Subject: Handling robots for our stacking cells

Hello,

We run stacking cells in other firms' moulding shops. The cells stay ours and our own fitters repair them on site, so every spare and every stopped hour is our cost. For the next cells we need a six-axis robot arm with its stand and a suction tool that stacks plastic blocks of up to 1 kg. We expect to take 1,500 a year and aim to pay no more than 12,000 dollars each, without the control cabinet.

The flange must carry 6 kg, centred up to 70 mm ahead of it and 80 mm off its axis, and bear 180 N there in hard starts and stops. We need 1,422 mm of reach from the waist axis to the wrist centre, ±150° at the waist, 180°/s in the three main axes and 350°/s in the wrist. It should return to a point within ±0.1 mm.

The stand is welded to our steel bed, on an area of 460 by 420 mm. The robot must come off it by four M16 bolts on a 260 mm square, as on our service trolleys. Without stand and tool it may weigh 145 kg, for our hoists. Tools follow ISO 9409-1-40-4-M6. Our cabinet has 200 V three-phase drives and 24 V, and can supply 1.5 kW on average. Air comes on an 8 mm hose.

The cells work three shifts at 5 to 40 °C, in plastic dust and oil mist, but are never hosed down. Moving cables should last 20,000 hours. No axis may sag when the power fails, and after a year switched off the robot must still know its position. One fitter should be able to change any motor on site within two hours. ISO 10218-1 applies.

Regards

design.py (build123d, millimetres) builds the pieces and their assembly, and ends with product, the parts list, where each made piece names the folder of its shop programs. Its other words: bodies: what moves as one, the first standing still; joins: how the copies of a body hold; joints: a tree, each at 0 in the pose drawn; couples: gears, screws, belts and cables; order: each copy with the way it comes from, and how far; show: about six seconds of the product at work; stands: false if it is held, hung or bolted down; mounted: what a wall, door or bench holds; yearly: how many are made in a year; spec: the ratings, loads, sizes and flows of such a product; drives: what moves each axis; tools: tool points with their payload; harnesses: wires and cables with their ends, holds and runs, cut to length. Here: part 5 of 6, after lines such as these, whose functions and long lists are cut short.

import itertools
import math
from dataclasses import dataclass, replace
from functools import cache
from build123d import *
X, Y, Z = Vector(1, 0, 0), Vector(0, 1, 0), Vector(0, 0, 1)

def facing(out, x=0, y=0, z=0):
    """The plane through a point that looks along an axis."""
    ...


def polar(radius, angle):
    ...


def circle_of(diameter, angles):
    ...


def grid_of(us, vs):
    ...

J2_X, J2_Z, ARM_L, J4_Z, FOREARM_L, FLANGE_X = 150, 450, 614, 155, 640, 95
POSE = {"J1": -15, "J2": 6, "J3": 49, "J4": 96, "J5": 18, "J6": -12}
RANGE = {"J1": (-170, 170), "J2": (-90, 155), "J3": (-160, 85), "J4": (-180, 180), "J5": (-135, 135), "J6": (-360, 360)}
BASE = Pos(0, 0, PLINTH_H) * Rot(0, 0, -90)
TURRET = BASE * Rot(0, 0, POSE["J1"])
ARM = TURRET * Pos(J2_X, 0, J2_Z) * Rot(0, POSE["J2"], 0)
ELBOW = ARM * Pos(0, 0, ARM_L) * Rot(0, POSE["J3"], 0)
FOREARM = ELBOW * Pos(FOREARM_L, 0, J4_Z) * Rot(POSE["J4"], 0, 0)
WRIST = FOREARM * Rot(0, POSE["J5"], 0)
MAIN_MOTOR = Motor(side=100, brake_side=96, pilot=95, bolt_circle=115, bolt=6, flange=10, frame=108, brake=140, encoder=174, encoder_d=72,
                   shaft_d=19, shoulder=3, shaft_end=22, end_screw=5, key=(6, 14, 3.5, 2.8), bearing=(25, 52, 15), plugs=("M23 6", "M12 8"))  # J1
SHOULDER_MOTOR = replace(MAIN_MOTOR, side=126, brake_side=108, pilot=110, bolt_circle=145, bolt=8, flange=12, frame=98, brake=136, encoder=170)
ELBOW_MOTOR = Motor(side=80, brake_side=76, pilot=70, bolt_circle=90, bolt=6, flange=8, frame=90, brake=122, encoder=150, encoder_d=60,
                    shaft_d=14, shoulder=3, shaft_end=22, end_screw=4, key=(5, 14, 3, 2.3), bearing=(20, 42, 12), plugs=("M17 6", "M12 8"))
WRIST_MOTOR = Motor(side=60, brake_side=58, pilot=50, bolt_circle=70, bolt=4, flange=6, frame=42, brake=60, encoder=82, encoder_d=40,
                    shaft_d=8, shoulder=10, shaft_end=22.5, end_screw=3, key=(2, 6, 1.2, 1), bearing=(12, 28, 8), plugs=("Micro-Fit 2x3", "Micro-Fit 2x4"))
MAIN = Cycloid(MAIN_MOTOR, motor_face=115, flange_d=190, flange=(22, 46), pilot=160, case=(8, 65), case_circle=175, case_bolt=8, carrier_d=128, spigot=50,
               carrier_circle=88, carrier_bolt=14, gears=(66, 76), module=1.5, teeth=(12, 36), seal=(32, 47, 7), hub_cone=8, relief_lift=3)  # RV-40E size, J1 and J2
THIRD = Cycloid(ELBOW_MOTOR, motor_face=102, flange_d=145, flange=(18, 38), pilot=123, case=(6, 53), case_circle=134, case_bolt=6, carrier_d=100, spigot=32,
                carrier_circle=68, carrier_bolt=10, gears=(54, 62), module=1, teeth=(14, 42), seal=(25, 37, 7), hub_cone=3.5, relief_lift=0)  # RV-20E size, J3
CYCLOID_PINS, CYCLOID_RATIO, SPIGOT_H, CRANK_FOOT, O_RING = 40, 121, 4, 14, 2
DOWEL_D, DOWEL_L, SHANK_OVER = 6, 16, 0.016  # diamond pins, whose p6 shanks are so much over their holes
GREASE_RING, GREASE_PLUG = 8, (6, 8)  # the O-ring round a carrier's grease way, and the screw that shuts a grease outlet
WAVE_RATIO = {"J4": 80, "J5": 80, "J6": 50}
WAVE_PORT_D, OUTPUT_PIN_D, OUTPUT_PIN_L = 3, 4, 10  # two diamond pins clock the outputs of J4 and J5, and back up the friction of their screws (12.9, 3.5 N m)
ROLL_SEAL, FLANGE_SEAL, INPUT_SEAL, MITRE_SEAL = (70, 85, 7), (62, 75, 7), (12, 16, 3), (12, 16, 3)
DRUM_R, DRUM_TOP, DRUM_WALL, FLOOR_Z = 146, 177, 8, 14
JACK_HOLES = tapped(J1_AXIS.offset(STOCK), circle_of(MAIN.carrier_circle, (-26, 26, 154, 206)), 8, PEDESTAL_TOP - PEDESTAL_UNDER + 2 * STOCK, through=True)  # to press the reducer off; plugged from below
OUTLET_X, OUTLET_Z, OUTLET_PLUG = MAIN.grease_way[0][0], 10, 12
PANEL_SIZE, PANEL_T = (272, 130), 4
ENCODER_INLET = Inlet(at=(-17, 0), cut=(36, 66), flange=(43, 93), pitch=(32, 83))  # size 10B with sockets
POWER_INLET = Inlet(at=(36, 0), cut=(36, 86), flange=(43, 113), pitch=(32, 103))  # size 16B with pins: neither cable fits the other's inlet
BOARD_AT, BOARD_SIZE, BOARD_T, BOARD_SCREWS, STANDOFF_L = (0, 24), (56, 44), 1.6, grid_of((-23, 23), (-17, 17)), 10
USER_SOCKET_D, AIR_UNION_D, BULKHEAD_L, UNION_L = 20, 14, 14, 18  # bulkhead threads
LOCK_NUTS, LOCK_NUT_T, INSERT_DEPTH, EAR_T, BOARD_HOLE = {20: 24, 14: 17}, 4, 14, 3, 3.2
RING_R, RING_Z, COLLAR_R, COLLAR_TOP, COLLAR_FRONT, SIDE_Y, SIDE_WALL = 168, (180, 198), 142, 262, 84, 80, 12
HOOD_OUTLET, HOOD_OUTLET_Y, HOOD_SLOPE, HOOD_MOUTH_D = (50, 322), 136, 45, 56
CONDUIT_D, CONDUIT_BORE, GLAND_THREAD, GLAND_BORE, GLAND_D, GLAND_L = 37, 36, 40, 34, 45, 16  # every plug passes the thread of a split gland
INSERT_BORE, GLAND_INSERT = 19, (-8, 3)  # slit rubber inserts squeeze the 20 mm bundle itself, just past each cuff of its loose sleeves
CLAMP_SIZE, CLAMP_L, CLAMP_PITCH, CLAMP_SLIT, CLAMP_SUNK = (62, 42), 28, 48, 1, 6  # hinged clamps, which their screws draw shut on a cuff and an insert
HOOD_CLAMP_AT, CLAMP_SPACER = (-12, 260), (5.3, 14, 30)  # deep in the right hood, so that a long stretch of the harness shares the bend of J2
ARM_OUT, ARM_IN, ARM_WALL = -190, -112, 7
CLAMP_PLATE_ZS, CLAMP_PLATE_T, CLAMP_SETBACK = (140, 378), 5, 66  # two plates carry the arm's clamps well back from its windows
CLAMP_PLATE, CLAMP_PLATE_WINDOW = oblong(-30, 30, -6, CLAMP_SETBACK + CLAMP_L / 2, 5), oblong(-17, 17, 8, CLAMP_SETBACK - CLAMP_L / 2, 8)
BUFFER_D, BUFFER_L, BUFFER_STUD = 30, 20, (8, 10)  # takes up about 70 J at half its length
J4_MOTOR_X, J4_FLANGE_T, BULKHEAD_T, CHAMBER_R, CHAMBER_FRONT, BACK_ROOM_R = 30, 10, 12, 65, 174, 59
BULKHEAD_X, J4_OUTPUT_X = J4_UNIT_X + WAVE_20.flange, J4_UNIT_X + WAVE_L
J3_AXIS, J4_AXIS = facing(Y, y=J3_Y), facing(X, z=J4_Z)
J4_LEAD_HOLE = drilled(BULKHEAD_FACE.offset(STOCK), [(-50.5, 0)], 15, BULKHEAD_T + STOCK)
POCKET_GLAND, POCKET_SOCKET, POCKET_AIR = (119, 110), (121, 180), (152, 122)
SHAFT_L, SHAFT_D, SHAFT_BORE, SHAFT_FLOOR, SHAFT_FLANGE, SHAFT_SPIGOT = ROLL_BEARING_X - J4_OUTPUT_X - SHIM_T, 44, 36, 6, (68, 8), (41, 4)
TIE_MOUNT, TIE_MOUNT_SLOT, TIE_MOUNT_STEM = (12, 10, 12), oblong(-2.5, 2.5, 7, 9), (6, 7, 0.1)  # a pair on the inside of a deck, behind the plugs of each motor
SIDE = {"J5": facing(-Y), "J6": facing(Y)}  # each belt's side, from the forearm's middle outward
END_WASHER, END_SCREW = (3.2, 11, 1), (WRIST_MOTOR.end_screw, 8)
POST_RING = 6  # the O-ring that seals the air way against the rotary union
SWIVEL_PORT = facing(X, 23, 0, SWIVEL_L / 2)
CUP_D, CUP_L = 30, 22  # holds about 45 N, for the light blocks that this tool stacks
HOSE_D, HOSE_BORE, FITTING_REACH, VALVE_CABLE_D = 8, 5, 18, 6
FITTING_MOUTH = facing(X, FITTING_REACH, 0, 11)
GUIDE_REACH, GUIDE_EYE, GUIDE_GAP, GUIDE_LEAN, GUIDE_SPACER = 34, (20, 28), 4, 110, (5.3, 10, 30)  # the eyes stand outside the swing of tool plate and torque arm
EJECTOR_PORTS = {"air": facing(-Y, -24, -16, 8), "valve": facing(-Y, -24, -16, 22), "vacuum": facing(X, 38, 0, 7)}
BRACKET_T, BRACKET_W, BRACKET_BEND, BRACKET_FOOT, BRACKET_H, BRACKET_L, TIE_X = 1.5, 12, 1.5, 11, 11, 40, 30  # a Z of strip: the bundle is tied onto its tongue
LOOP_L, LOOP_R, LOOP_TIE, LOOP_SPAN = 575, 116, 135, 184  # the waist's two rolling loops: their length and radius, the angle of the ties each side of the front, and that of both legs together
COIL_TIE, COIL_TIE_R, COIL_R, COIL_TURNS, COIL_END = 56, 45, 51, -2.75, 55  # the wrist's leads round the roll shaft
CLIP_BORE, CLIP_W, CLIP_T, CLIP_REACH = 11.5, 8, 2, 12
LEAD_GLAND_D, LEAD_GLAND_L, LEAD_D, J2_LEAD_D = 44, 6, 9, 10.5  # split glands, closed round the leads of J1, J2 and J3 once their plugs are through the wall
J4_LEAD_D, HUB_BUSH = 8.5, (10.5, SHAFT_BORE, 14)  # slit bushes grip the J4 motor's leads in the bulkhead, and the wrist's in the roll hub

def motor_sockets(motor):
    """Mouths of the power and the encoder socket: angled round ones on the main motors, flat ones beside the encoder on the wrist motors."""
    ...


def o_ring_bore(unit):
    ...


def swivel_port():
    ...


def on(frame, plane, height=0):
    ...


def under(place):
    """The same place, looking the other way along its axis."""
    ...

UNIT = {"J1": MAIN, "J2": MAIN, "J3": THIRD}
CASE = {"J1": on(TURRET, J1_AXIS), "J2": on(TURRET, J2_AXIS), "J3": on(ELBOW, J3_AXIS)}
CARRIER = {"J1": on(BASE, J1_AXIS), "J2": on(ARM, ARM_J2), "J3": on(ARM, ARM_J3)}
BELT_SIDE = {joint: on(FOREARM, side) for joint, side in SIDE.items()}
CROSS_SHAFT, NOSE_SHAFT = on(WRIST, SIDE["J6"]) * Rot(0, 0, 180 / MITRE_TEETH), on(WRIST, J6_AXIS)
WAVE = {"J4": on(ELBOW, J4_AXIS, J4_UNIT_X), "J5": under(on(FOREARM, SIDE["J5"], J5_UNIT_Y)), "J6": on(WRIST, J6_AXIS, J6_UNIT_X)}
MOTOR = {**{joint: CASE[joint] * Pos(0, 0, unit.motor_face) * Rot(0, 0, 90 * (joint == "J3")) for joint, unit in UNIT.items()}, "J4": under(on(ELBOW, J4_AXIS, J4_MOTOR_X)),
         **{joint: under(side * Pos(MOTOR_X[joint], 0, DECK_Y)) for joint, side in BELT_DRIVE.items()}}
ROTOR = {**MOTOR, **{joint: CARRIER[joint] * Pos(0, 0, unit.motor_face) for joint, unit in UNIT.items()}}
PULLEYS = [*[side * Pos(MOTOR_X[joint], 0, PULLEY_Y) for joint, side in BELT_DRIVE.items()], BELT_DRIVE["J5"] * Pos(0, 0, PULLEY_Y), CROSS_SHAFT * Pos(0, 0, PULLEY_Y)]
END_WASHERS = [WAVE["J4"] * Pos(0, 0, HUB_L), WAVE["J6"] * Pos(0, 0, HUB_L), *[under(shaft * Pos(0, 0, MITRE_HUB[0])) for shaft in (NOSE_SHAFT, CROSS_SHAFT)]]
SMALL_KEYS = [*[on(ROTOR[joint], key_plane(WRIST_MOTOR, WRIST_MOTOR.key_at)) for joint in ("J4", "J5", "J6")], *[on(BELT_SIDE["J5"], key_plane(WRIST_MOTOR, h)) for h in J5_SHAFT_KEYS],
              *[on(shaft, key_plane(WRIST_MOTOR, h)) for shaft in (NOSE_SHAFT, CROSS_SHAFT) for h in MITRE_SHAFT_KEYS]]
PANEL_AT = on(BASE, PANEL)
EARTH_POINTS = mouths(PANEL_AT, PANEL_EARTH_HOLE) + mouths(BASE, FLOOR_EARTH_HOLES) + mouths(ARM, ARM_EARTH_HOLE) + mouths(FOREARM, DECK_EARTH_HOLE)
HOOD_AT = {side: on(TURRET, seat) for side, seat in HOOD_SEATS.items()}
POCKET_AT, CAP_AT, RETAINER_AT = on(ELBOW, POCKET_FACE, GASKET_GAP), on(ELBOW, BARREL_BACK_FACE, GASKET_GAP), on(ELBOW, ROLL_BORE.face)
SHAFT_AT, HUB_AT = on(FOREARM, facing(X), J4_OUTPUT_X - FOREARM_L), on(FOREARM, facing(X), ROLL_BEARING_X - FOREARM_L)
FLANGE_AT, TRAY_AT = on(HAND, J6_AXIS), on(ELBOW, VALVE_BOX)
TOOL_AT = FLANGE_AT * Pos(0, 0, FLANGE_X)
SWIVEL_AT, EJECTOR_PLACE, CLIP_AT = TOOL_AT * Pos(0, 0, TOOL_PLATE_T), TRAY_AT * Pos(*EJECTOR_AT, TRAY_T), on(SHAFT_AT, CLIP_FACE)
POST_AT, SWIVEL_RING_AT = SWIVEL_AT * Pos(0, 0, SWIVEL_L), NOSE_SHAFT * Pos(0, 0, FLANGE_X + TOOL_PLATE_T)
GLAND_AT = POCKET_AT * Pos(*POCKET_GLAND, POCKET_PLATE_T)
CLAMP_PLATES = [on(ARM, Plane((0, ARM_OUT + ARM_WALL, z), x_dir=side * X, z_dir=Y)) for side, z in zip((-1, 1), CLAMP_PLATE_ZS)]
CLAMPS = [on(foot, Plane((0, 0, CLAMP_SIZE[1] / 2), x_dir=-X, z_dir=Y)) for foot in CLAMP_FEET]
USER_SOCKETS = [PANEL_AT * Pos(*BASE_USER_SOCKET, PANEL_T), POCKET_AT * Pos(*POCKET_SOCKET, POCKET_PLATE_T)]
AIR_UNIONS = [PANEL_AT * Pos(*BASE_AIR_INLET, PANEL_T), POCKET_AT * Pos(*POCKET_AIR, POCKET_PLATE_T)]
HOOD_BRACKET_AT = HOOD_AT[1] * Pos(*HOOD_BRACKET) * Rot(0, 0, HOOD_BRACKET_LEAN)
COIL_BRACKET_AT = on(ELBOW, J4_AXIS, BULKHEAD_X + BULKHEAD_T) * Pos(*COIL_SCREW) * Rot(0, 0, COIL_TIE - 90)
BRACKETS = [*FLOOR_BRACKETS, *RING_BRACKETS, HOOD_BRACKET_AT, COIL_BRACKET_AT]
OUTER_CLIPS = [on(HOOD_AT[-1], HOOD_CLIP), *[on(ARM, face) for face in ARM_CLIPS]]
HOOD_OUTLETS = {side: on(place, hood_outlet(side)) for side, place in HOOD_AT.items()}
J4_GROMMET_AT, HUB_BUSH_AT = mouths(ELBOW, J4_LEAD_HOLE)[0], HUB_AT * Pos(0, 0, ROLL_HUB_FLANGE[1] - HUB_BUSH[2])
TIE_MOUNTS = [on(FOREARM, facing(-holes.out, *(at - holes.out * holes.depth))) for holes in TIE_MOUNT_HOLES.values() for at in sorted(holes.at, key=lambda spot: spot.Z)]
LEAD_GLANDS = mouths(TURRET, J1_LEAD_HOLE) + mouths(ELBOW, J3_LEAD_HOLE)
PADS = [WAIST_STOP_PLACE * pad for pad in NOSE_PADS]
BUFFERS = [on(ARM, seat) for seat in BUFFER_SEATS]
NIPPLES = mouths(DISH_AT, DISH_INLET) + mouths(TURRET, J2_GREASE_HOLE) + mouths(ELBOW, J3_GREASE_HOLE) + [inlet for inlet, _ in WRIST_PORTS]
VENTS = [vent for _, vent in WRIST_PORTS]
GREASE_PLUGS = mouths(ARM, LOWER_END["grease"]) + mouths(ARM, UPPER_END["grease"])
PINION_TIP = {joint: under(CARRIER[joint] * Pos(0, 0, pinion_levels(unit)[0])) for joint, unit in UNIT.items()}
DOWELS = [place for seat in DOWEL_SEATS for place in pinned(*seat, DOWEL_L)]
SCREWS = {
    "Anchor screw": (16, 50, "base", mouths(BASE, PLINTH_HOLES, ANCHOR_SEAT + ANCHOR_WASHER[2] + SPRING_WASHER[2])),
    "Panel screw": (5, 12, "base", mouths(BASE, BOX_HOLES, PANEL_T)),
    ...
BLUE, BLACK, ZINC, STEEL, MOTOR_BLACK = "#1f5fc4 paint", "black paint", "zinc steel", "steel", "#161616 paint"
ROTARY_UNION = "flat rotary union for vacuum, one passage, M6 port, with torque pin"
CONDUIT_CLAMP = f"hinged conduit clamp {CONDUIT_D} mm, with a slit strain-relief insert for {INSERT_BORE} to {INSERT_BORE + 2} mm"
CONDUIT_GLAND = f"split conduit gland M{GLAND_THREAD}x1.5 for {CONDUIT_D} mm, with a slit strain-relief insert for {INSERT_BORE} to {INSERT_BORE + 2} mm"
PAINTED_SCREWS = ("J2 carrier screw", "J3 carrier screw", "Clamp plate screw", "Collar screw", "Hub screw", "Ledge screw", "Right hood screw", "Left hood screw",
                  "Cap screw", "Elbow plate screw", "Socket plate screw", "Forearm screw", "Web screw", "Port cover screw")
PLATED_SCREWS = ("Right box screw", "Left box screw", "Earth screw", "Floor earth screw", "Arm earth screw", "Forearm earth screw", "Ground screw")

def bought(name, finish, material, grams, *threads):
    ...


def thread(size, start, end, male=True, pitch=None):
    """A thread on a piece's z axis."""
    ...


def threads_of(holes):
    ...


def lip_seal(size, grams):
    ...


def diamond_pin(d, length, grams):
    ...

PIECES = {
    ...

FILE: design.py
    "Main pinion seal": lip_seal(MAIN.seal, 12), "Elbow pinion seal": lip_seal(THIRD.seal, 8), "Roll seal": lip_seal(ROLL_SEAL, 25), "Flange seal": lip_seal(FLANGE_SEAL, 20),
    "Main O-ring": {"bought": f"ORING {o_ring_bore(MAIN)}x{O_RING}"}, "Elbow O-ring": {"bought": f"ORING {o_ring_bore(THIRD)}x{O_RING}"},
    "Grease O-ring": {"bought": f"ORING {GREASE_RING}x{O_RING}"}, "Post O-ring": {"bought": f"ORING {POST_RING}x{O_RING}"},
    **{f"{size} pinion washer": bought(f"bonded sealing washer M{motor.end_screw}", ZINC, STEEL, grams) for size, motor, grams in (("Main", MAIN_MOTOR, 0.25), ("Elbow", ELBOW_MOTOR, 0.15))},
    **{f"{size} key": bought("parallel key DIN 6885 A {0}x{0}x{1}".format(*motor.key), STEEL, STEEL, grams) for size, motor, grams in (("Main", MAIN_MOTOR, 4), ("Elbow", ELBOW_MOTOR, 3), ("Wrist", WRIST_MOTOR, 0.2))},
    "End washer": bought("large washer {}x{}x{}".format(*END_WASHER), ZINC, STEEL, 0.7),
    "End screw": {"bought": "ISO4762 M{}x{}".format(*END_SCREW)}, "Pulley screw": {"bought": "ISO4762 M{}x{}".format(*END_SCREW)},
    "Dowel": diamond_pin(DOWEL_D, DOWEL_L, 2.7), "Anchor washer": {"bought": "ISO7089 M16"},

    "Output pin": diamond_pin(OUTPUT_PIN_D, OUTPUT_PIN_L, 0.8), "Spring washer": bought("spring washer DIN 127 B M16, yellow zinc", "brass", STEEL, 10),
    "Vent plug": {"bought": "ISO4026 M6x6"}, "Jack plug": {"bought": f"ISO4026 M{JACK_HOLES.d}x{JACK_HOLES.d}"}, "Outlet plug": {"bought": f"ISO4026 M{OUTLET_PLUG}x{OUTLET_PLUG}", "finish": BLUE},
    "Grease nipple": bought("grease nipple DIN 71412 A M6", ZINC, STEEL, 3, thread(6, 0, -5.5)),
    "Grease plug": bought("self-sealing socket screw M{}x{}".format(*GREASE_PLUG), ZINC, STEEL, 4, thread(GREASE_PLUG[0], 0, -GREASE_PLUG[1])),
    "Earth washer": bought("serrated lock washer DIN 6798 A M4", ZINC, STEEL, 0.15),
    "Buffer": bought(f"polyurethane stop buffer {BUFFER_D}x{BUFFER_L}, 90 Shore A, with M{BUFFER_STUD[0]} stud", "black rubber", "rubber", 28, thread(BUFFER_STUD[0], 0, -BUFFER_STUD[1])),
    "Encoder socket": bought("heavy-duty EMC bulkhead connector 10B, 42 crimp sockets 250 V 10 A", "grey paint", "aluminium", 190),
    "Power inlet": bought("heavy-duty bulkhead connector 16B, 9 crimp pins 400 V 40 A, 30 of 250 V 10 A, and two leading PE contacts", "grey paint", "aluminium", 260),
    "User socket": bought("round bulkhead socket M20, 4 poles 60 V 4 A, with dust cap", "black plastic", "PA6", 30, thread(USER_SOCKET_D, 0, -BULKHEAD_L)),
    "Socket nut": bought("lock nut M20x1.5", "brass", "brass", 8, thread(USER_SOCKET_D, 0, LOCK_NUT_T, male=False)),
    "Air union": bought("bulkhead push fitting M14x1 for 8 mm hose", "brass", "brass", 30, thread(AIR_UNION_D, 0, -BULKHEAD_L, pitch=1)),
    "Union nut": bought("lock nut M14x1", "brass", "brass", 4, thread(AIR_UNION_D, 0, LOCK_NUT_T, male=False, pitch=1)),
    "Standoff": bought(f"hexagon spacer M3x{STANDOFF_L}, male and female", "brass", "brass", 2, thread(3, 0, -PANEL_T), thread(3, STANDOFF_L, 3, male=False)),
    "Battery": bought("primary lithium battery pack 3.6 V 4.8 Ah, fused, in its holder, with leads", "white plastic", "ABS", 50),
    "Conduit gland": bought(CONDUIT_GLAND, "black plastic", "PA6", 20, thread(GLAND_THREAD, 0, GLAND_INSERT[0])), "Gland insert": bought(CONDUIT_GLAND, "black rubber", "rubber NBR", 8),
    "Hood grommet": bought(f"barbed push-in grommet for a {HOOD_MOUTH_D} mm hole", "black rubber", "rubber EPDM", 3),
    **{name: bought(f"split cable gland M{GLAND_THREAD}x1.5, with an insert for {d} to {d + 1} mm", "black plastic", "PC", 14, thread(GLAND_THREAD, 0, -ARM_WALL))
       for name, d in (("Lead gland", LEAD_D), ("Hood gland", J2_LEAD_D))},
    "Bulkhead grommet": bought(f"slit push-in grommet for a {J4_LEAD_HOLE.d} mm hole, bore {J4_LEAD_D}", "black rubber", "rubber NBR", 3),
    "Hub bush": bought("slit cable bush {}x{}x{}".format(*HUB_BUSH), "black rubber", "rubber NBR", 16),
    "Tie mount": bought(f"heat-stabilised push-in cable tie mount, fir-tree stem for a {TIE_MOUNT_STEM[0]} mm hole", "black plastic", "PA66", 1),
    "Clamp spacer": bought("spacer sleeve {}x{}x{}".format(*CLAMP_SPACER), "aluminium", "aluminium", 11),
    "Slot grommet": bought("grommet strip for a 4 mm wall", "black rubber", "rubber NBR", 2),
    "Guide spacer": bought("spacer sleeve {}x{}x{}".format(*GUIDE_SPACER), ZINC, STEEL, 9),
    "Conduit clamp": bought(CONDUIT_CLAMP, "black plastic", "PA6-GF30", 50), "Clamp insert": bought(CONDUIT_CLAMP, "black rubber", "rubber NBR", 13),
    "Ejector": bought("vacuum ejector with solenoid valve 24 V 1 W, normally open, and silencer", "grey plastic", "aluminium", 160),
    "Notch grommet": bought("grommet strip for 1.2 mm sheet", "black rubber", "rubber EPDM", 1),
    "Cable clip": bought(f"P-clip {CLIP_BORE} mm", "black plastic", "PA6", 1), "Outer clip": bought(f"P-clip {VALVE_CABLE_D} mm", "black plastic", "PA6", 1),
    "Swivel hub": bought(ROTARY_UNION, "aluminium", "aluminium", 33), "Swivel ring": bought(ROTARY_UNION, "aluminium", "aluminium", 22, *threads_of(swivel_port())),
    "Tool fitting": bought("elbow push fitting M6 with sealing ring, for 8 mm hose", "brass", "brass", 15, thread(6, 0, -6)),
    "Suction cup": bought(f"bellows suction cup {CUP_D} mm on an M6 nipple with sealing ring", "black rubber", "aluminium", 10, thread(6, 0, -7)),
    **{name: {"bought": f"ISO4762 M{size}x{length}", "finish": BLUE if name in PAINTED_SCREWS else ZINC if name in PLATED_SCREWS else "blackened steel"} for name, (size, length, *_) in SCREWS.items()},
}


# ================================================================ bodies, joints and drives
def copies(name, *numbers):
    return [f"{name}-{number}" for number in numbers]


def first(*names):
    return [f"{name}-1" for name in names]


def screw_copies(name):
    return copies(name, *range(1, len(SCREWS[name][3]) + 1))


def point(place, x=0, y=0, z=0):
    return [round(v, 4) for v in (place * Pos(x, y, z)).position]


def way(place, direction=Z):
    return [round(v, 7) for v in (place * Pos(Vector(direction).normalized())).position - place.position]


DRIVE = {"J1": ("Main", 1), "J2": ("Main", 2), "J3": ("Elbow", 1), "J4": ("Wrist", 1), "J5": ("Wrist", 2), "J6": ("Wrist", 3)}  # size, and which copy of it
OWN_MOTOR = {"J1": ("Waist", 1), "J2": ("Shoulder", 1)}


def size_of(joint, name):
    return OWN_MOTOR[joint] if joint in OWN_MOTOR and name.startswith("motor") else DRIVE[joint]


def part(joint, name):
    return "{0} {2}-{1}".format(*size_of(joint, name), name)


def pair(joint, name):
    size, number = size_of(joint, name)
    return copies(f"{size} {name}", 2 * number - 1, 2 * number)


def stator_side(joint):
    return [part(joint, f"motor {name}") for name in ("frame", "stator", "brake", "encoder", "encoder board")] + pair(joint, "motor bearing")


def case_side(joint):
    return [part(joint, "reducer case"), *pair(joint, "reducer bearing"), part(joint, "pinion seal"), *stator_side(joint)]


def carrier_side(joint):
    return [part(joint, "reducer carrier"), part(joint, "O-ring"), f"Grease O-ring-{joint[1]}"]


def pulley_set(number):
    return [f"{name}-{number}" for name in ("Pulley", "Pulley disc", "Pulley screw")]


def clamp_set(*numbers):
    return copies("Conduit clamp", *numbers) + copies("Clamp insert", *numbers)


def end_set(*numbers):
    return copies("End washer", *numbers) + copies("End screw", *numbers)


BODIES = {
    "base": ["Base-1", *carrier_side("J1")],
    "turret": [*first("Turret", "Motor base", "Right hood", "Left hood", "Hood gland", "Lead gland", "Hood grommet", "Outer clip"), *case_side("J1"), *case_side("J2"), *copies("Grease nipple", 1, 2),
               *copies("Cable bracket", 3, 4, 5), *clamp_set(3), *copies("Clamp spacer", 1, 2)],
    "lower arm": ["Lower arm-1", *carrier_side("J2"), *carrier_side("J3"), *copies("Dowel", 2, 3), *copies("Grease plug", 1, 2), *copies("Buffer", 1, 2, 3, 4), *clamp_set(1, 2), *copies("Clamp plate", 1, 2),
                  *copies("Outer clip", 2, 3), *first("Shoulder seat ring", "Elbow seat ring"), "Earth washer-5"],
    "elbow": [*first("Elbow housing", "Motor cap", "Elbow plate", "Socket plate", "Motor flange", "Bearing retainer", "Roll bearing outer", "Roll seal", "Wrist circular spline", "Valve tray", "Valve box", "Notch grommet", "Ejector"),
              *case_side("J3"), *stator_side("J4"), *copies("Grease nipple", 3, 4, 8), *copies("Vent plug", 1, 5), "Lead gland-2", "Cable bracket-6", "User socket-2", "Socket nut-2", "Air union-2", "Union nut-2",
              *first("Conduit gland", "Gland insert", "Bulkhead grommet", "Cap gasket", "Pocket gasket")],
    "forearm": [*first("Forearm", "Roll shaft", "Roll shim", "Roll hub", "Roll bearing inner", "Wrist flexspline", "Input cap", "Input bearing outer", "Fork bearing outer", "J5 belt", "J6 belt", "Cable clip"),
                "Wrist circular spline-2", "Dowel-4", *stator_side("J5"), *stator_side("J6"), *copies("Side cover", 1, 2), *copies("Motor plate", 1, 2), *copies("Hose guide", 1, 2), *copies("Guide spacer", 1, 2),
                *first("Input seal", "Slot grommet", "Hub bush"), *copies("Tie mount", 1, 2, 3, 4), *copies("Output pin", 1, 2), "Grease nipple-5", "Vent plug-2", "Earth washer-6"],
    "wrist": [*first("Wrist", "Trunnion", "Bearing sleeve", "Nose ring", "Flange seal", "Flange circular spline", "Fork bearing inner", "Pilot bearing outer", "Mitre seal"),
              "Wrist flexspline-2", *copies("Mitre bearing outer", 1, 2, 3, 4), *copies("Output pin", 3, 4), *copies("Grease nipple", 6, 7), *copies("Vent plug", 3, 4),
              *first("Torque arm", "Swivel ring", "Tool fitting")],
    "flange": [*first("Tool flange", "Flange flexspline", "Tool plate", "Swivel hub", "Tool post", "Post O-ring", "Suction cup"), "Dowel-5"],
    **{f"{joint} rotor": [part(joint, "motor rotor"), part(joint, "pinion"), part(joint, "key"), part(joint, "pinion washer")] for joint in UNIT},
    **{f"{joint} crank {k}": [crank] for joint in UNIT for k, crank in enumerate(pair(joint, "reducer crank"), 1)},
    "J4 rotor": [*first("Wrist motor rotor", "Wrist wave generator", "Wrist key"), *end_set(1)],
    "J5 rotor": ["Wrist motor rotor-2", "Wrist key-2", *pulley_set(1)],
    "J6 rotor": ["Wrist motor rotor-3", "Wrist key-3", *pulley_set(2)],
    "J5 input": [*first("Input shaft", "Input shim", "Input bearing inner", "Pilot bearing inner", "Seal track"), "Wrist wave generator-2", *copies("Wrist key", 4, 5), *pulley_set(3)],
    "J6 input": [*first("Mitre shaft", "Mitre gear", "Thrust ring", "Flange wave generator"), *copies("Mitre bearing inner", 1, 2), *copies("Wrist key", 6, 7), *end_set(2, 3)],
    "J6 cross shaft": ["Mitre shaft-2", "Mitre gear-2", "Thrust ring-2", *copies("Mitre bearing inner", 3, 4), *copies("Wrist key", 8, 9), *end_set(4), *pulley_set(4)],
}
for screw_name, (_, _, screw_body, _) in SCREWS.items():
    BODIES[screw_body] += screw_copies(screw_name)

LINKS = {"J1": ("base", "turret"), "J2": ("turret", "lower arm"), "J3": ("lower arm", "elbow"), "J4": ("elbow", "forearm"), "J5": ("forearm", "wrist"), "J6": ("wrist", "flange")}
CASE_TURNS = {"J1": 1, "J2": -1, "J3": 1}  # 1: the reducer's case is on the link that moves; -1: its carrier is


def hinge(name, parent, place, moves=None):
    return {"name": name, "type": "hinge", "on": parent, "moves": moves or name, "at": point(place), "axis": way(place)}


AXES = {**{joint: CASE[joint] * Pos(0, 0, sum(unit.flange) / 2) for joint, unit in UNIT.items()}, "J4": HUB_AT, "J5": BELT_SIDE["J6"], "J6": WAVE["J6"]}
JOINTS = [{**hinge(joint, parent, AXES[joint], moves), "range": [end - POSE[joint] for end in RANGE[joint]]} for joint, (parent, moves) in LINKS.items()]
COUPLES = []
for axis_name, turns in CASE_TURNS.items():
    carrier_link, case_link = LINKS[axis_name][::turns]
    JOINTS.append(hinge(f"{axis_name} rotor", case_link, MOTOR[axis_name]))
    for k, crank_copy in enumerate(pair(axis_name, "reducer crank"), 1):
        JOINTS.append(hinge(f"{axis_name} crank {k}", carrier_link, CARRIER[axis_name] * Pos((3 - 2 * k) * UNIT[axis_name].crank_r, 0, UNIT[axis_name].flange[1])))
        COUPLES.append({"follows": f"{axis_name} crank {k}", "drive": axis_name, "ratio": turns * CYCLOID_PINS, "between": [crank_copy, part(axis_name, "reducer case" if turns > 0 else "reducer carrier")], "unit": True})
    # The mesh gives 3 to 1 against the carrier; the rotor is counted against the case, which adds one turn in 120
    COUPLES.append({"follows": f"{axis_name} rotor", "drive": f"{axis_name} crank 1", "ratio": -CYCLOID_RATIO / CYCLOID_PINS, "between": [part(axis_name, "pinion"), pair(axis_name, "reducer crank")[0]]})
JOINTS += [hinge("J4 rotor", "elbow", WAVE["J4"]), hinge("J5 input", "forearm", WAVE["J5"]), hinge("J5 rotor", "forearm", MOTOR["J5"]),
           hinge("J6 input", "wrist", WAVE["J6"]), hinge("J6 cross shaft", "wrist", PULLEYS[3]), hinge("J6 rotor", "forearm", PULLEYS[1])]
COUPLES += [
    {"follows": "J4 rotor", "drive": "J4", "ratio": -WAVE_RATIO["J4"], "between": ["Wrist wave generator-1", "Wrist flexspline-1"], "unit": True},
    {"follows": "J5 input", "drive": "J5", "ratio": -WAVE_RATIO["J5"], "between": ["Wrist wave generator-2", "Wrist flexspline-2"], "unit": True},
    {"follows": "J5 rotor", "drive": "J5 input", "between": ["Pulley-1", "Pulley-3"], "belt": "J5 belt-1"},
    {"follows": "J6 input", "drive": "J6", "ratio": -WAVE_RATIO["J6"], "between": ["Flange wave generator-1", "Flange flexspline-1"], "unit": True},
    {"follows": "J6 cross shaft", "drive": "J6 input", "ratio": -1, "between": ["Mitre gear-2", "Mitre gear-1"]},
    {"follows": "J6 rotor", "drive": "J6 cross shaft", "between": ["Pulley-2", "Pulley-4"], "belt": "J6 belt-1"},  # bending J5 also turns this pulley, which the controller makes up for
]

# Rated and peak N m at the joint (motor x ratio x 0.8 for the cycloidal and 0.7 for the strain-wave units, and no more than the reducer bears), and degrees a second
RATINGS = {"J1": (305, 915, 220), "J2": (405, 1020, 200), "J3": (167, 410, 220), "J4": (17.5, 51, 410), "J5": (17, 50, 410), "J6": (7, 23, 610)}
DRIVES = [{"joint": joint, "by": [part(joint, "motor stator"), part(joint, "motor rotor")], "rated": rated, "peak": peak, "speed": speed, "brake": True, **({"with": "J5"} if joint == "J6" else {})}
          for joint, (rated, peak, speed) in RATINGS.items()]

PLINTH_WALLS = copies("Plinth side", 1, 2) + copies("Plinth end", 1, 2)
# What is pressed into or onto each piece. The lip seals bring their own oversize and are drawn nominal;
# the bearings' inner rings are only a light push fit, and are shut in by shoulders and hubs
PRESSED = {
    "Base-1": ["Dowel-1"], "Motor base-1": ["Main pinion seal-1"], "Turret-1": ["Main pinion seal-2"], "Right hood-1": ["Hood grommet-1"], "Lower arm-1": copies("Dowel", 2, 3),
    "Elbow housing-1": ["Elbow pinion seal-1"], "Bearing retainer-1": ["Roll seal-1"], "Forearm-1": ["Dowel-4", *copies("Tie mount", 1, 2, 3, 4)], "Roll hub-1": ["Hub bush-1"], "Roll shaft-1": copies("Output pin", 1, 2),
    "Input cap-1": ["Input bearing outer-1", "Input seal-1"], "Wrist-1": ["Pilot bearing outer-1", *copies("Output pin", 3, 4)], "Nose ring-1": ["Flange seal-1"], "Tool flange-1": ["Dowel-5"],
    "Bearing sleeve-1": copies("Mitre bearing outer", 1, 2), "Trunnion-1": copies("Mitre bearing outer", 3, 4) + first("Fork bearing inner", "Mitre seal"),
    "Input shaft-1": ["Pilot bearing inner-1"], "Mitre shaft-1": copies("Mitre bearing inner", 1, 2), "Mitre shaft-2": copies("Mitre bearing inner", 3, 4),
}
JOINS = [[wall, "Plinth top-1", "weld"] for wall in PLINTH_WALLS]  # MAG fillet welds, inside
JOINS += [[copy, seat, "press"] for seat, pressed in PRESSED.items() for copy in pressed]
JOINS += [[pad, "Waist stop-1", "glue"] for pad in copies("Stop pad", 1, 2)]
JOINS.append(["Bulkhead grommet-1", "Elbow housing-1", "snap"])


# ================================================================ order of assembly
def put(what, place=None, direction=Z, travel=60):
    step = {"put": [what] if isinstance(what, str) else what}
    return {**step, "from": way(place, direction), "travel": travel} if place else step


def fasten(name, clear=5):
    _, length, _, places = SCREWS[name]
    return put(screw_copies(name), places[0], Z, length + clear)


def singly(step):
    return [{**step, "put": [copy]} for copy in step["put"]]


def group(name, *steps):
    return {"group": name, "steps": list(steps)}


def rings(name, number=1):
    return [f"{name} bearing inner-{number}", f"{name} bearing outer-{number}"]


def reducer(joint):
    return [part(joint, "reducer case"), part(joint, "reducer carrier"), *pair(joint, "reducer bearing"), *pair(joint, "reducer crank")]


def whole_motor(joint):
    return put(stator_side(joint) + [part(joint, "motor rotor")])


def small_key(number):
    return put(f"Wrist key-{number}", SMALL_KEYS[number - 1], Z, 4)


def end_screw(number):
    return [put(copy, END_WASHERS[number - 1], Z, 12) for copy in end_set(number)]


def nipple(number):
    return put(f"Grease nipple-{number}", NIPPLES[number - 1], Z, 15)


def grease_plug(number):
    return put(f"Grease plug-{number}", GREASE_PLUGS[number - 1], Z, 15)


def grease_ports(number):
    """A wrist drive's nipple and its vent."""
    return [nipple(3 + number), put(f"Vent plug-{number}", VENTS[number - 1], Z, 10)]


def pads(*numbers):
    return [put(f"Stop pad-{number}", PADS[number - 1], Z, 10) for number in numbers]


def earth_screws(name, *numbers):
    return [put(copies("Earth washer", *numbers), EARTH_POINTS[numbers[0] - 1], Z, 180), fasten(name, 180)]


def grease_ring(number):
    return put(f"Grease O-ring-{number}", CARRIER[f"J{number}"], Z, 20)


def dowel(number):
    return put(f"Dowel-{number}", DOWELS[number - 1], Z, 20)


def main_motor_steps(joint):
    """The seal goes into its seat; the pinion is keyed to the motor, and slides into mesh with both planets."""
    return [put(part(joint, "pinion seal"), MOTOR[joint]),
            group(f"{joint} motor", whole_motor(joint), put(part(joint, "key"), ROTOR[joint], X, 10), put(part(joint, "pinion"), ROTOR[joint], -Z, 30),
                  put(part(joint, "pinion washer"), PINION_TIP[joint], Z, 10), fasten(f"{joint} pinion screw")),
            put(f"@{joint} motor", MOTOR[joint], Z, 70), fasten(f"{joint} motor screw")]


def belt_steps(joint, key, pulleys):
    """The motor goes in on its plate, the belt over both pulleys; the plate is drawn back and screwed down, and the discs close the pulleys."""
    side = BELT_SIDE[joint]
    return [group(f"{joint} motor", whole_motor(joint), put(f"Motor plate-{pulleys[0]}", side, Z, 30), fasten(f"{joint} motor screw"), small_key(key)),
            put(f"@{joint} motor", side, Z, 110), put(copies("Pulley", *pulleys), side, Z, 30), put(f"{joint} belt-1", side, Z, 30), fasten(f"{joint} plate screw"),
            put(copies("Pulley disc", *pulleys), side, Z, 20), put(copies("Pulley screw", *pulleys), side, Z, 20)]


def mitre_steps(number, place):
    """A mitre gear's shaft on its two bearings."""
    return [put(rings("Mitre", 2 * number - 1), place, -Z, 20), put(f"Mitre shaft-{number}", place), put(rings("Mitre", 2 * number), place, Z, 30), put(f"Thrust ring-{number}", place, Z, 30),
            small_key(4 + 2 * number), small_key(5 + 2 * number), put(f"Mitre gear-{number}", place, -Z, 20), *end_screw(2 + number)]


def thread_in(copy, frame, *moves):
    return {"put": [copy], "path": [list(Vector(point(frame, *move)) - frame.position) for move in moves]}


def tie_mount_steps():
    """Each goes in through the far deck's window, and is pushed into its hole."""
    return [thread_in(f"Tie mount-{number}", FOREARM, (0, 10 * inward, 0), (40, 0, -20 * side), (0, 110 * inward, 0)) for number, (inward, side) in enumerate(itertools.product((1, -1), (-1, 1)), 1)]


def arm_clamp_steps(number, name, *moves, tilt=0):
    """A clamp is shut on the harness outside the arm, and goes in with it through the lower window; the upper one is tilted over the heads of the carrier's screws."""
    plate, turn = CLAMP_PLATES[number - 1], {"at": point(CLAMP_PLATES[number - 1], y=CLAMP_PLATE[2][1]), "axis": way(ARM, -X), "angle": tilt}
    return [group(name, put(f"Clamp plate-{number}"), put(clamp_set(number), plate), put(copies("Clamp screw", 2 * number - 1, 2 * number), plate)),
            {**thread_in(f"@{name}", ARM, *moves, (0, -90, 0)), **({"turn": turn} if tilt else {})}]


# The arm's harness is tied into the open base, and to the turret while that hangs over it; its long branch is then threaded through hood, lower arm and elbow plate, plugs first.
# The elbow plate hangs slid back on the sleeve while the leads of J3 and J4 are drawn in and the wrist's plugs are mated; then it is screwed down, and its split gland is closed on the bundle.
# The wrist's harness is clipped to the roll shaft on the bench, tied to the bulkhead through the empty nose, and winds itself on as the shaft is turned and pushed home;
# its leads are tied in the forearm before the two motors go in.
ORDER = [
    put("Plinth top-1"), *[put(wall, BASE, -Z) for wall in PLINTH_WALLS],
    group("J1 drive", put(reducer("J1")), put("Motor base-1", BASE), nipple(1), *main_motor_steps("J1")),
    group("waist stop", put("Waist stop-1"), *pads(1, 2)),
    group("foot", put("Base-1"), dowel(1), grease_ring(1), put("Outlet plug-1", BASE, X, 15), put(copies("Jack plug", 1, 2, 3, 4), BASE, -Z), fasten("Ground screw"), put("@waist stop", BASE), fasten("Waist stop screw"),
          put(copies("Box cover", 1, 2), BASE), fasten("Port cover screw"), put(copies("Cable bracket", 1, 2), BASE, Z, 180), fasten("Floor bracket screw", 170), *earth_screws("Floor earth screw", 2, 3, 4)),
    group("waist", put("Turret-1"), fasten("Rib bolt"), *singly(put(copies("Cable bracket", 3, 4), BASE, -Z)), *singly(fasten("Ring bracket screw")),
          put("Cable bracket-5", HOOD_BRACKET_AT), fasten("Hood bracket screw"), fasten("Collar screw"),
          put("@J1 drive", BASE, -Z, 260), fasten("J1 case screw"), put("Main O-ring-1", BASE, -Z, 20), put("Lead gland-1", BASE, Z, 20), put("@foot", BASE, -Z, 150), fasten("J1 carrier screw")),
    put("@waist", BASE), *singly(put(copies("Anchor washer", 1, 2, 3, 4), BASE)), *singly(put(copies("Spring washer", 1, 2, 3, 4), BASE)), *singly(fasten("Anchor screw")),
    put(reducer("J2"), TURRET, -Y, 130), fasten("J2 case screw"), nipple(2), *main_motor_steps("J2"), put("Main O-ring-2", TURRET, -Y, 40),
    group("lower arm", put("Lower arm-1"), dowel(2), dowel(3), grease_plug(1), grease_plug(2), grease_ring(2), grease_ring(3), put(copies("Outer clip", 2, 3), ARM, -Y), fasten("Arm clip screw"),
          *[put(f"Buffer-{number}", place, Z, 15) for number, place in enumerate(BUFFERS, 1)], fasten("Hub screw")),
    put("@lower arm", ARM, -Y, 150), put("Shoulder seat ring-1", ARM, -Y), fasten("J2 carrier screw"),
    put(copies("Clamp spacer", 1, 2), HOOD_AT[-1]), put(clamp_set(3), HOOD_AT[-1]), fasten("Hood clamp screw"),
    group("right hood", put("Right hood-1"), put("Hood grommet-1", HOOD_OUTLETS[-1], Z, 20), put("Outer clip-1", OUTER_CLIPS[0]), fasten("Hood clip screw")),
    put("@right hood", HOOD_AT[-1], Z, 90), fasten("Right hood screw"), put("Left hood-1", HOOD_AT[1]), fasten("Left hood screw"), put("Hood gland-1", HOOD_OUTLETS[1], Z, 20),
    *arm_clamp_steps(2, "upper clamp", (0, 11, 0), (0, 0, -216), (0, -10, -44), (0, -4, -38), tilt=13), *arm_clamp_steps(1, "lower clamp", (0, 15, 0), (0, 0, -136)),
    fasten("Clamp plate screw"), *earth_screws("Arm earth screw", 5),
    group("J4 motor", whole_motor("J4"), small_key(1), put("Wrist wave generator-1", ELBOW, X, 20), *end_screw(1)),
    group("roll shaft", put("Roll shaft-1"), put(copies("Output pin", 1, 2), SHAFT_AT, -Z, 15), put("Slot grommet-1", SHAFT_AT, X, 20), put("Cable clip-1", CLIP_AT), fasten("Clip screw")),
    group("elbow", put("Elbow housing-1"), *grease_ports(1), *grease_ports(5), fasten("Web screw"), fasten("Ledge screw"),
          thread_in("Cable bracket-6", COIL_BRACKET_AT, (0, 0, 20), (TIE_X - BRACKET_L / 2, -COIL_TIE_R, 0), (0, 0, 150)), fasten("Coil bracket screw", 150),
          put(reducer("J3"), ELBOW, -Y, 160), fasten("J3 case screw"), nipple(3), *main_motor_steps("J3"), put("Elbow O-ring-1", ELBOW, -Y, 100),
          put(first("Wrist circular spline", "Wrist flexspline"), ELBOW, -X), put("Motor flange-1", ELBOW, -X), fasten("J4 unit screw"), put("@J4 motor", ELBOW, -X), fasten("J4 motor screw"),
          put("@roll shaft", ELBOW, X, 170), fasten("J4 output screw"), put("Roll shim-1", ELBOW, X), put(rings("Roll"), ELBOW, X), put("Bearing retainer-1", ELBOW, X), fasten("Retainer screw"),
          put("Roll seal-1", ELBOW, X), put("Roll hub-1", ELBOW, X), fasten("Roll hub screw"), put("Hub bush-1", ELBOW, X)),
    put("@elbow", ARM, Y, 120), put("Elbow seat ring-1", ARM, -Y), fasten("J3 carrier screw"),
    group("J6 input", put("Bearing sleeve-1"), *mitre_steps(1, NOSE_SHAFT)),
    group("trunnion", put("Trunnion-1"), put("Mitre seal-1", CROSS_SHAFT, Z, 20), *mitre_steps(2, CROSS_SHAFT), put(rings("Fork"), CROSS_SHAFT, -Z)),
    group("wrist", put("Wrist-1"), put(rings("Pilot"), WRIST, -Y), put(copies("Output pin", 3, 4), WRIST, -Y), *grease_ports(3)),
    group("J5 input", put("Input shaft-1"), put("Input shim-1", FOREARM, -Y), small_key(4), put("Wrist wave generator-2", FOREARM, -Y), put(rings("Input"), FOREARM, -Y), put("Input cap-1", FOREARM, -Y),
          put("Seal track-1", FOREARM, -Y), put("Input seal-1", FOREARM, -Y), small_key(5), *grease_ports(2)),
    group("tool flange", put("Tool flange-1"), dowel(5)),
    group("forearm", put("Forearm-1"), dowel(4), *tie_mount_steps(), put("@wrist", WRIST, X, 120), put(["Wrist circular spline-2", "Wrist flexspline-2"], FOREARM, -Y), fasten("J5 output screw", 90),
          put("@J6 input", WRIST, X), fasten("Sleeve screw"), put("Flange wave generator-1", NOSE_SHAFT, Z, 20), *end_screw(2), put(first("Flange circular spline", "Flange flexspline"), WRIST, X),
          put("Nose ring-1", WRIST, X), fasten("J6 unit screw"), *grease_ports(4), put("Flange seal-1", WRIST, X), put("@tool flange", WRIST, X), fasten("J6 output screw"),
          put("@J5 input", FOREARM, -Y), fasten("J5 unit screw"), put("@trunnion", FOREARM, Y), fasten("Trunnion screw")),
    put("@forearm", FOREARM, X), *singly(fasten("Forearm screw")), *earth_screws("Forearm earth screw", 6), *belt_steps("J5", 2, (1, 3)), *belt_steps("J6", 3, (2, 4)),
    group("connector plate", put("Connector plate-1"), put(first("Encoder socket", "Power inlet"), PANEL_AT), fasten("Socket screw"), put(first("User socket", "Air union"), PANEL_AT),
          put(first("Socket nut", "Union nut"), PANEL_AT, -Z), *earth_screws("Earth screw", 1)),
    group("battery hatch", put("Battery hatch-1"), put(copies("Standoff", 1, 2, 3, 4), PANEL_AT, -Z), put("Battery board-1", PANEL_AT, -Z), fasten("Board screw"),
          put("Battery-1", PANEL_AT, -Z), fasten("Battery screw")),
    group("elbow plate", put("Elbow plate-1"), put("Air union-2", POCKET_AT), put("Union nut-2", POCKET_AT, -Z)),
    group("socket plate", put("Socket plate-1"), put("User socket-2", POCKET_AT), put("Socket nut-2", POCKET_AT, -Z)),
    put("@connector plate", PANEL_AT), fasten("Panel screw"), put("@battery hatch", PANEL_AT), fasten("Hatch screw"),
    put("Pocket gasket-1", POCKET_AT), put("@elbow plate", POCKET_AT), put("Bulkhead grommet-1", J4_GROMMET_AT), put("Lead gland-2", ELBOW, Y, 20), fasten("Elbow plate screw"),
    put(first("Conduit gland", "Gland insert"), POCKET_AT), put("@socket plate", POCKET_AT), fasten("Socket plate screw"), put("Cap gasket-1", CAP_AT, Z, 100), put("Motor cap-1", CAP_AT, Z, 100), fasten("Cap screw"),
    put("Side cover-1", FOREARM, -Y), fasten("J5 cover screw", 20), put(copies("Guide spacer", 1, 2), FOREARM, -Y), put(copies("Hose guide", 1, 2), FOREARM, -Y), fasten("Guide screw"),
    put("Side cover-2", FOREARM, Y), fasten("J6 cover screw"),
    put("Valve tray-1", TRAY_AT), fasten("Tray screw"), put("Ejector-1", TRAY_AT), fasten("Ejector screw"),
    group("swivel", put(first("Swivel hub", "Swivel ring")), put("Tool fitting-1", SWIVEL_RING_AT, X, 20)),
    put("Torque arm-1", TOOL_AT), fasten("Torque arm screw"), put("Tool plate-1", TOOL_AT), fasten("Tool screw"), put("@swivel", TOOL_AT), put("Post O-ring-1", TOOL_AT), put("Tool post-1", TOOL_AT), fasten("Post screw"), put("Suction cup-1", TOOL_AT, Z, 20),
    group("valve box", put("Valve box-1"), put("Notch grommet-1", TRAY_AT, -Z)),
    put("@valve box", TRAY_AT, Z, 100), fasten("Right box screw"), fasten("Left box screw"),
]


# ================================================================ wiring
# The controller stands in a cabinet of its own; its two cables end at the power inlet and the encoder socket of the base.
# Supply rails, all from the controller but the battery's 3.6 V:
#   200 V three-phase from six servo amplifiers, rated and peak: J1 5.7 and 17 A, J2 8.5 and 24 A, J3 3.6 and 11 A, on the inlet's 40 A pins; J4 to J6 0.9 and 2.8 A each, on its 10 A pins
#   24 V for the six spring-applied brakes, from the brake relay: J1 and J2 0.5 A, J3 0.4 A, J4 to J6 0.3 A each; power inlet
#   5 V, 0.15 A for each absolute encoder, with its serial pair, from the amplifiers' encoder inputs; encoder socket. One cable of two twisted pairs an axis, which loses 0.11 V at most;
#     its screen runs on a pin of its own (FG) from the amplifier to the encoder's frame
#   3.6 V, 30 microamperes for each encoder's counter, from the battery through the battery board
#   24 V, 0.05 A for the ejector's valve, from an output of the controller by the outer cable; four user wires run from socket to socket
# The cabinet's breaker and fuses guard each of its rails. The inlet's leading PE contacts earth the connector plate and the base; bonds of 0.05 ohm or less run on from the base
# to lower arm and forearm, and turret and elbow are earthed through the PE cores and bare flanges of the J1, J2 and J3 motors.
# The stop buttons of cabinet and pendant open both motor contactors and the brake relay, in two channels: the drives are cut and all brakes close.
MOTOR_OF = {"J1": MAIN_MOTOR, "J2": SHOULDER_MOTOR, "J3": ELBOW_MOTOR, "J4": WRIST_MOTOR, "J5": WRIST_MOTOR, "J6": WRIST_MOTOR}
MOTOR_WIRES = {MAIN_MOTOR: ("AWG18", 5.7, 0.5), SHOULDER_MOTOR: ("1.5 mm2", 8.5, 0.5), ELBOW_MOTOR: ("AWG20", 3.6, 0.4), WRIST_MOTOR: ("AWG24", 0.9, 0.3)}  # size, amps of motor and brake
POWER_CORES = {"U": "red", "V": "white", "W": "blue", "PE": "green-yellow", "BRAKE+": "orange", "BRAKE-": "black"}
ENCODER_CORES = {"5V": "red", "0V": "black", "DATA+": "blue", "DATA-": "white", "FG": "screen"}
BATTERY_CORES = {"BAT+": "pink", "BAT-": "grey"}
USER_CORES = ("brown", "white", "blue", "black")
BUNDLE_R = {"arm": 10, "turret": 7.5, "J2": 5.5, "wrist": 6, "J5": 3.5, "J6": 4.2}
HOSE, BOND = f"PU hose {HOSE_D}x{HOSE_BORE}", "AWG16 flex green-yellow"
ENCODER_CABLE = {"Arm": "2x2x0.25 screened robot cable", "Wrist": "2x2x0.14 screened robot cable"}


def end(copy, by, place, **more):
    return {"on": copy, "by": by, "at": point(place), "out": way(place), "row": way(place, X), **more}


def earth_end(screw, number, frame, out):
    place = EARTH_POINTS[number - 1]
    return {"on": screw, "by": "ring M4", "at": point(place), "out": way(frame, out), "row": way(place)}

def motor_ends(joint, after):
    """Like plugs are told apart by the lengths of their leads."""
    motor = MOTOR_OF[joint]
    return {f"{joint} {name}": end(part(joint, f"motor {carrier}"), plug, on(MOTOR[joint], mouth), after=after, keyed="by the length of its lead, and labelled")
            for name, carrier, plug, mouth in zip(("power", "encoder"), ("brake", "encoder"), motor.plugs, motor_sockets(motor))}


def pins(name, start=1):
    return (f"{name}.{pin}" for pin in itertools.count(start))


def connect(harness, joint, start, finish):
    """One motor's wires and its encoder's cable; start and finish give the next free pins for phases, PE and brake, encoder and battery."""
    size, motor_amps, brake_amps = MOTOR_WIRES[MOTOR_OF[joint]]
    phase, other, encoder, battery = (zip(*both) for both in zip(start, finish))
    for core, colour in POWER_CORES.items():
        wire, amps = (f"AWG24 flex {colour}", brake_amps) if "BRAKE" in core else (f"{size} flex {colour}", motor_amps * (core != "PE"))
        harness["wires"].append([f"{joint}_{core}", *next(phase if core in "UVW" else other), wire, amps])
    cores = [(core, colour, [pin.split(".") for pin in next(encoder)]) for core, colour in ENCODER_CORES.items()]
    (source, _), (target, _) = cores[0][2]
    harness["cables"].append({"kind": ENCODER_CABLE[harness["name"]], "from": source, "to": target, "cores": [[f"{joint}_{core}", a[1], b[1], colour, 0.15 * (core != "FG")] for core, colour, (a, b) in cores]})
    harness["wires"] += [[core, *next(battery), f"AWG26 flex {colour}", 0.001] for core, colour in BATTERY_CORES.items()]


def plug_pins(name):
    """The pins of a pair of plugs, power and encoder."""
    return 2 * [pins(f"{name} power")] + 2 * [pins(f"{name} encoder")]


def tie(number, bundle, **more):
    place = BRACKETS[number - 1]
    return {"tie": f"Cable bracket-{number}", "at": point(place, TIE_X, 0, BRACKET_H + BUNDLE_R[bundle]), "along": way(place, X), **more}


def grip(copy, place, **more):
    return {"by": copy, "at": point(place), "along": way(place), **more}


def clamp_holds(name, number, after):
    """A clamp holds the cuff of a sleeve, and beside it the bundle in its insert."""
    place = CLAMPS[number - 1]
    return {f"{name} cuff": grip(f"Conduit clamp-{number}", place * Pos(0, 0, -CLAMP_L / 4), after=after), f"{name} clamp": grip(f"Clamp insert-{number}", place * Pos(0, 0, CLAMP_L / 4), after=after)}


def mount_tie(number, bundle):
    place = TIE_MOUNTS[number - 1]
    return {"tie": f"Tie mount-{number}", "at": point(place, z=TIE_MOUNT[2] + BUNDLE_R[bundle]), "along": way(place, X), "after": "Forearm screw-6"}


def clip(copy, place, bore):
    return grip(copy, on(place, facing(-Y, -CLIP_REACH, 0, bore / 2 + CLIP_T)))


def breakout(body, at, along):
    frame = {"base": BASE, "turret": TURRET, "elbow": ELBOW, "forearm": FOREARM}[body]
    return {"body": body, "at": point(frame, *at), "along": way(frame, along)}


def led(frame, *spots):
    return [point(frame, *spot) for spot in spots]


def tied(*via):
    return {"via": list(via), "cover": "ties"}


def sleeved(*via):
    return {"via": list(via), "cover": "sleeve"}


def waist_loop(side):
    """Along the floor of the base, up in a U, and back under the turret: the U rolls round at half the turret's speed."""
    low, high = FLOOR_Z + BRACKET_H + BUNDLE_R["arm"], RING_Z[0] - BRACKET_H - BUNDLE_R["arm"]
    upper_tie, rise = LOOP_TIE + side * POSE["J1"], (high - low) / 2
    turn = (LOOP_TIE + upper_tie - LOOP_SPAN) / 2
    bend = [(turn - math.degrees(u / LOOP_R), low + rise + v) for u, v in circle_of(2 * rise, range(-90, 91, 30))]
    spots = [((LOOP_TIE * k + turn * (3 - k)) / 3, low) for k in (2, 1)] + bend + [((upper_tie * k + turn * (3 - k)) / 3, high) for k in (1, 2)]
    return led(BASE, *[(*polar(LOOP_R, side * angle), z) for angle, z in spots])


def roll_coil(count=30):
    """Round the roll shaft: the coil is laid wide, draws in as J4 turns, and springs open again."""
    start, sweep = BULKHEAD_X + BULKHEAD_T + BRACKET_H + BUNDLE_R["wrist"], POSE["J4"] + 360 * COIL_TURNS - COIL_TIE
    length = J4_OUTPUT_X + COIL_END - start
    return led(on(ELBOW, J4_AXIS), *[(*polar(min(COIL_R, SHAFT_D / 2 + CLIP_W + 2 * (count - k)), COIL_TIE + sweep * k / count), start + length * k / count) for k in range(1, count)])


def inlet_end(copy, inlet, contacts):
    place = under(PANEL_AT * Pos(*inlet.at, PANEL_T - INSERT_DEPTH))
    return end(copy, "ferrule", place, pins={str(pin): point(place, *spot) for pin, spot in contacts.items()})


HEAVY_PINS = grid_of((-10, 0, 10), (-30, -20, -10))
POWER_CONTACTS = {**dict(enumerate(HEAVY_PINS + grid_of(range(-10, 11, 5), range(0, 31, 6)), 1)), "PE1": (0, -39), "PE2": (0, 39)}
ENCODER_CONTACTS = dict(enumerate(grid_of(range(-10, 11, 4), range(-24, 25, 8)), 1))
WRIST_PLUGS = {"wrist power": ("Mini-Fit 2x7", (126, -78, 129)), "wrist encoder": ("Micro-Fit 2x7", (119, -90, 135))}  # where the two harnesses part, in the elbow's pocket
PLUG_WAY = Vector(0, 3, 4)


def wrist_plugs(out, mate):
    return {name: {"by": plug, "body": "elbow", "at": point(ELBOW, *at), "out": way(ELBOW, out), "row": way(ELBOW, X), "mates": f"{mate}.{name}", "after": "@elbow plate"}
            for name, (plug, at) in WRIST_PLUGS.items()}


ARM_HARNESS = {
    "name": "Arm", "after": "Floor bracket screw-2",
    "ends": {
        "encoders": inlet_end("Encoder socket-1", ENCODER_INLET, ENCODER_CONTACTS), "power": inlet_end("Power inlet-1", POWER_INLET, POWER_CONTACTS),
        "backup": {"board": "Battery board-1", "ref": "J3"},
        "plate earth": earth_end("Earth screw-1", 1, BASE, Y), "arm earth": {**earth_end("Arm earth screw-1", 5, ARM, (0, -1, 3)), "after": "Arm earth screw-1"},
        **{f"base earth {k}": {**earth_end(screw, 1 + k, BASE, (-3, 0, 1)), "after": screw} for k, screw in enumerate(screw_copies("Floor earth screw"), 1)},
        **{f"{name} user": end(f"User socket-{number}", "ferrule", under(USER_SOCKETS[number - 1] * Pos(0, 0, -BULKHEAD_L)), pitch=3) for number, name in ((1, "base"), (2, "elbow"))},
        **{f"{name} air": end(f"Air union-{number}", "fitting", under(AIR_UNIONS[number - 1] * Pos(0, 0, -BULKHEAD_L))) for number, name in ((1, "base"), (2, "elbow"))},
        **motor_ends("J1", "Lead gland-1"), **motor_ends("J2", "Hood gland-1"), **motor_ends("J3", "Lead gland-2"), **motor_ends("J4", "Bulkhead grommet-1"), **wrist_plugs(-PLUG_WAY, "Wrist"),
    },
    "holds": {
        "box": breakout("base", (-128, 0, 92), (1, 0, -2)),
        "right floor": tie(1, "turret"), "left floor": tie(2, "arm"), "right ring": tie(3, "turret", after="Main O-ring-1"), "left ring": tie(4, "arm", after="Main O-ring-1"),
        "left hood": tie(5, "J2", after="Main O-ring-1"),
        "tunnel": breakout("turret", (-104, 0, 212), (0, 1, 1)),
        "J1": grip("Lead gland-1", LEAD_GLANDS[0], after="Lead gland-1"),
        "J2": grip("Hood gland-1", HOOD_OUTLETS[1], after="Hood gland-1"),
        **clamp_holds("hood", 3, "Hood clamp screw-1"), **clamp_holds("lower", 1, "@lower clamp"), **clamp_holds("upper", 2, "@upper clamp"),
        "elbow cuff": grip("Conduit gland-1", GLAND_AT * Pos(0, 0, (GLAND_INSERT[1] + GLAND_L) / 2), after="Conduit gland-1"),
        "elbow gland": grip("Gland insert-1", GLAND_AT * Pos(0, 0, sum(GLAND_INSERT) / 2), after="Conduit gland-1"),
        "pocket": breakout("elbow", (POCKET_GLAND[0], -132, POCKET_GLAND[1]), Y),
        "web": grip("Lead gland-2", LEAD_GLANDS[1], after="Lead gland-2"),
        "J3": breakout("elbow", (111, 60, 52), Y),
        "J4": grip("Bulkhead grommet-1", J4_GROMMET_AT * Pos(0, 0, -J4_LEAD_HOLE.depth / 2), after="Bulkhead grommet-1"),
    },
    "runs": [
        # The box's breakout stands high in the drum, with slack on both sides: it follows the connector plate, which comes off far enough to be laid flat
        *[tied(name, length, *led(BASE, *spots), "box") for name, length, *spots in (
            ("encoders", 140, (-195, 28, 92), (-160, 20, 118)), ("power", 160, (-200, -56, 90), (-165, -40, 118)), ("plate earth", 200, (-205, -50, 45), (-165, -20, 95)),
            ("base user", 180, (-195, -90, 115), (-150, -55, 122)), ("base air", 180, (-190, -85, 75), (-150, -60, 112)))],
        tied("backup", 260, *led(BASE, (-195, 80, 70), (-200, 55, 40), (-180, 45, 60), (-160, 30, 100)), "box"),
        *[["box", 135, *led(BASE, (-135, y, 66), (-165, y, 52), (-145, y, 38)), f"base earth {k}"] for k, y in enumerate((-18, 0, 18), 1)],
        sleeved("box", 150, *led(BASE, (-120, -8, 55), (-120, -42, 35)), "right floor", LOOP_L, *waist_loop(-1), "right ring", 115, *led(TURRET, (-106, -42, 172)), "tunnel"),
        sleeved("box", 145, *led(BASE, (-118, 12, 58), (-116, 45, 38)), "left floor", LOOP_L, *waist_loop(1), "left ring"),
        sleeved("left ring", 300, *led(TURRET, (-108, 40, 170), (-116, 0, 196), (-106, -42, 222), (-88, -82, 228), (-55, -120, 232)), "hood clamp"),
        sleeved("tunnel", 59, "J1", 175, *led(TURRET, (-114, 55, 315), (-90, 92, 346)), "J1 power"),
        sleeved("J1", 190, *led(TURRET, (-108, 36, 335), (-76, 64, 372)), "J1 encoder"),
        sleeved("tunnel", 195, *led(TURRET, (-96, 48, 230), (-78, 76, 230), (-45, 97, 238)), "left hood", 85, *led(TURRET, (26, 117, 297)), "J2", 125, "J2 encoder"),
        sleeved("J2", 78, "J2 power"),
        *[[f"{name} cuff", CLAMP_L / 2, f"{name} clamp"] for name in ("hood", "lower", "upper")],
        {"via": ["hood cuff", 442, *led(ARM, (-86, -138, -138), (-48, -152, -66), (-14, -157, 30)), "lower cuff"], "cover": f"sleeve {CONDUIT_BORE}"},
        tied("lower clamp", CLAMP_PLATE_ZS[1] - CLAMP_PLATE_ZS[0] - 2 * CLAMP_SETBACK - CLAMP_L / 2 + 1, "upper clamp"),
        {"via": ["upper cuff", 540, *led(ARM, (0, -160, 420), (0, -185, 475), (-10, -232, 530), (5, -266, 595), (70, -270, 630), (140, -232, 612)), "elbow cuff"], "cover": f"sleeve {CONDUIT_BORE}"},
        sleeved("lower clamp", 200, *led(ARM, (8, -145, 245), (20, -127, 225), (24, -124, 150)), "arm earth"),
        ["elbow cuff", (GLAND_L - GLAND_INSERT[0]) / 2, "elbow gland", 23, "pocket", 130, *led(ELBOW, (120, -92, 148)), "elbow user"],
        ["pocket", 195, *led(ELBOW, (120, -95, 122), (135, -62, 150), (155, -92, 140)), "elbow air"],
        ["pocket", 53, "wrist power"], ["pocket", 44, "wrist encoder"],
        sleeved("pocket", 190, *led(ELBOW, (136, -85, 108), (140, -42, 96), (120, -25, 60)), "web", 49, "J3", 140, *led(ELBOW, (92, 130, 44)), "J3 encoder"),
        sleeved("J3", 105, *led(ELBOW, (94, 107, 50)), "J3 power"),
        sleeved("pocket", 144, *led(ELBOW, (114, -95, 124), (104, -62, 138), (80, -54, 152)), "J4"),
        *[sleeved("J4", 130, *led(ELBOW, (12, -47, J4_Z + rise / 4), (-28, -36, J4_Z + rise)), f"J4 {name}") for name, rise in (("power", -20), ("encoder", 20))],
    ],
    "wires": [
        ["PE", "power.PE1", "base earth 1.1", "2.5 mm2 flex green-yellow"], ["PE", "power.PE2", "plate earth.1", "2.5 mm2 flex green-yellow"],
        ["PE", "base earth 2.1", "arm earth.1", BOND], ["PE", "base earth 3.1", "wrist power.14", BOND],
        *[[f"USER{pin}", f"base user.{pin}", f"elbow user.{pin}", f"AWG24 flex {colour}", 1] for pin, colour in enumerate(USER_CORES, 1)],
    ],
    "cables": [{"kind": HOSE, "d": HOSE_D, "from": "base air", "to": "elbow air"}],
}
WRIST_HARNESS = {
    "name": "Wrist", "after": "Slot grommet-1",
    "ends": {**wrist_plugs(PLUG_WAY, "Arm"), **motor_ends("J5", "J5 plate screw-1"), **motor_ends("J6", "J6 plate screw-1"),
             "forearm earth": {**earth_end("Forearm earth screw-1", 6, FOREARM, X), "after": "Forearm earth screw-1"}},
    "holds": {
        "chamber": breakout("elbow", (112, -59, 175), (-2, 3, 4)), "bulkhead": tie(6, "wrist", after="J4 motor screw-1"),
        "roll shaft": {**clip("Cable clip-1", CLIP_AT, CLIP_BORE), "after": "Clip screw-1"}, "roll hub": grip("Hub bush-1", HUB_BUSH_AT * Pos(0, 0, HUB_BUSH[2] / 2), after="Hub bush-1"),
        "forearm": breakout("forearm", (-365, -3, 0), X), **{f"{joint} tie {side}": mount_tie(number, joint) for number, (joint, side) in enumerate(itertools.product(("J6", "J5"), (-1, 1)), 1)},
    },
    "runs": [
        *[[name, 44, "chamber"] for name in WRIST_PLUGS],
        sleeved("chamber", 110, *led(ELBOW, (90, -20, 204)), "bulkhead", 800, *roll_coil(), "roll shaft", 133, *led(SHAFT_AT, (25, 17, 63), (22, 1, 82), (6, -2, 103)), "roll hub", 66, "forearm"),
        *[sleeved("forearm", 83, f"J6 tie {side}", 38, f"J6 {name}") for name, side in (("power", 1), ("encoder", -1))],
        *[sleeved(f"J6 tie {side}", 112, *led(FOREARM, (-270, -14, 31 * side), (-245, 4, 38 * side)), f"J5 tie {side}", 37, f"J5 {name}") for name, side in (("power", -1), ("encoder", 1))],
        sleeved("forearm", 125, *led(FOREARM, (-290, -24, 0), (-274, -38, 0)), "forearm earth"),
    ],
    "wires": [["PE", "wrist power.14", "forearm earth.1", BOND]],
    "cables": [],
}
HEAVY, LIGHT, SIGNAL_PINS = pins("power"), pins("power", len(HEAVY_PINS) + 1), [pins("encoders"), pins("backup")]
ARM_SIDE_PINS, WRIST_SIDE_PINS = plug_pins("wrist"), plug_pins("wrist")
for axis_name in MOTOR_OF:
    connect(ARM_HARNESS, axis_name, [HEAVY if axis_name in UNIT else LIGHT, LIGHT, *SIGNAL_PINS], ARM_SIDE_PINS if axis_name in SIDE else plug_pins(axis_name))
    if axis_name in SIDE:
        connect(WRIST_HARNESS, axis_name, WRIST_SIDE_PINS, plug_pins(axis_name))

TOOL_MOUTH = on(on(SWIVEL_RING_AT, SWIVEL_PORT), FITTING_MOUTH)
EJECTOR_ENDS = {name: end("Ejector-1", "lead" if name == "valve" else "fitting", on(EJECTOR_PLACE, port)) for name, port in EJECTOR_PORTS.items()}
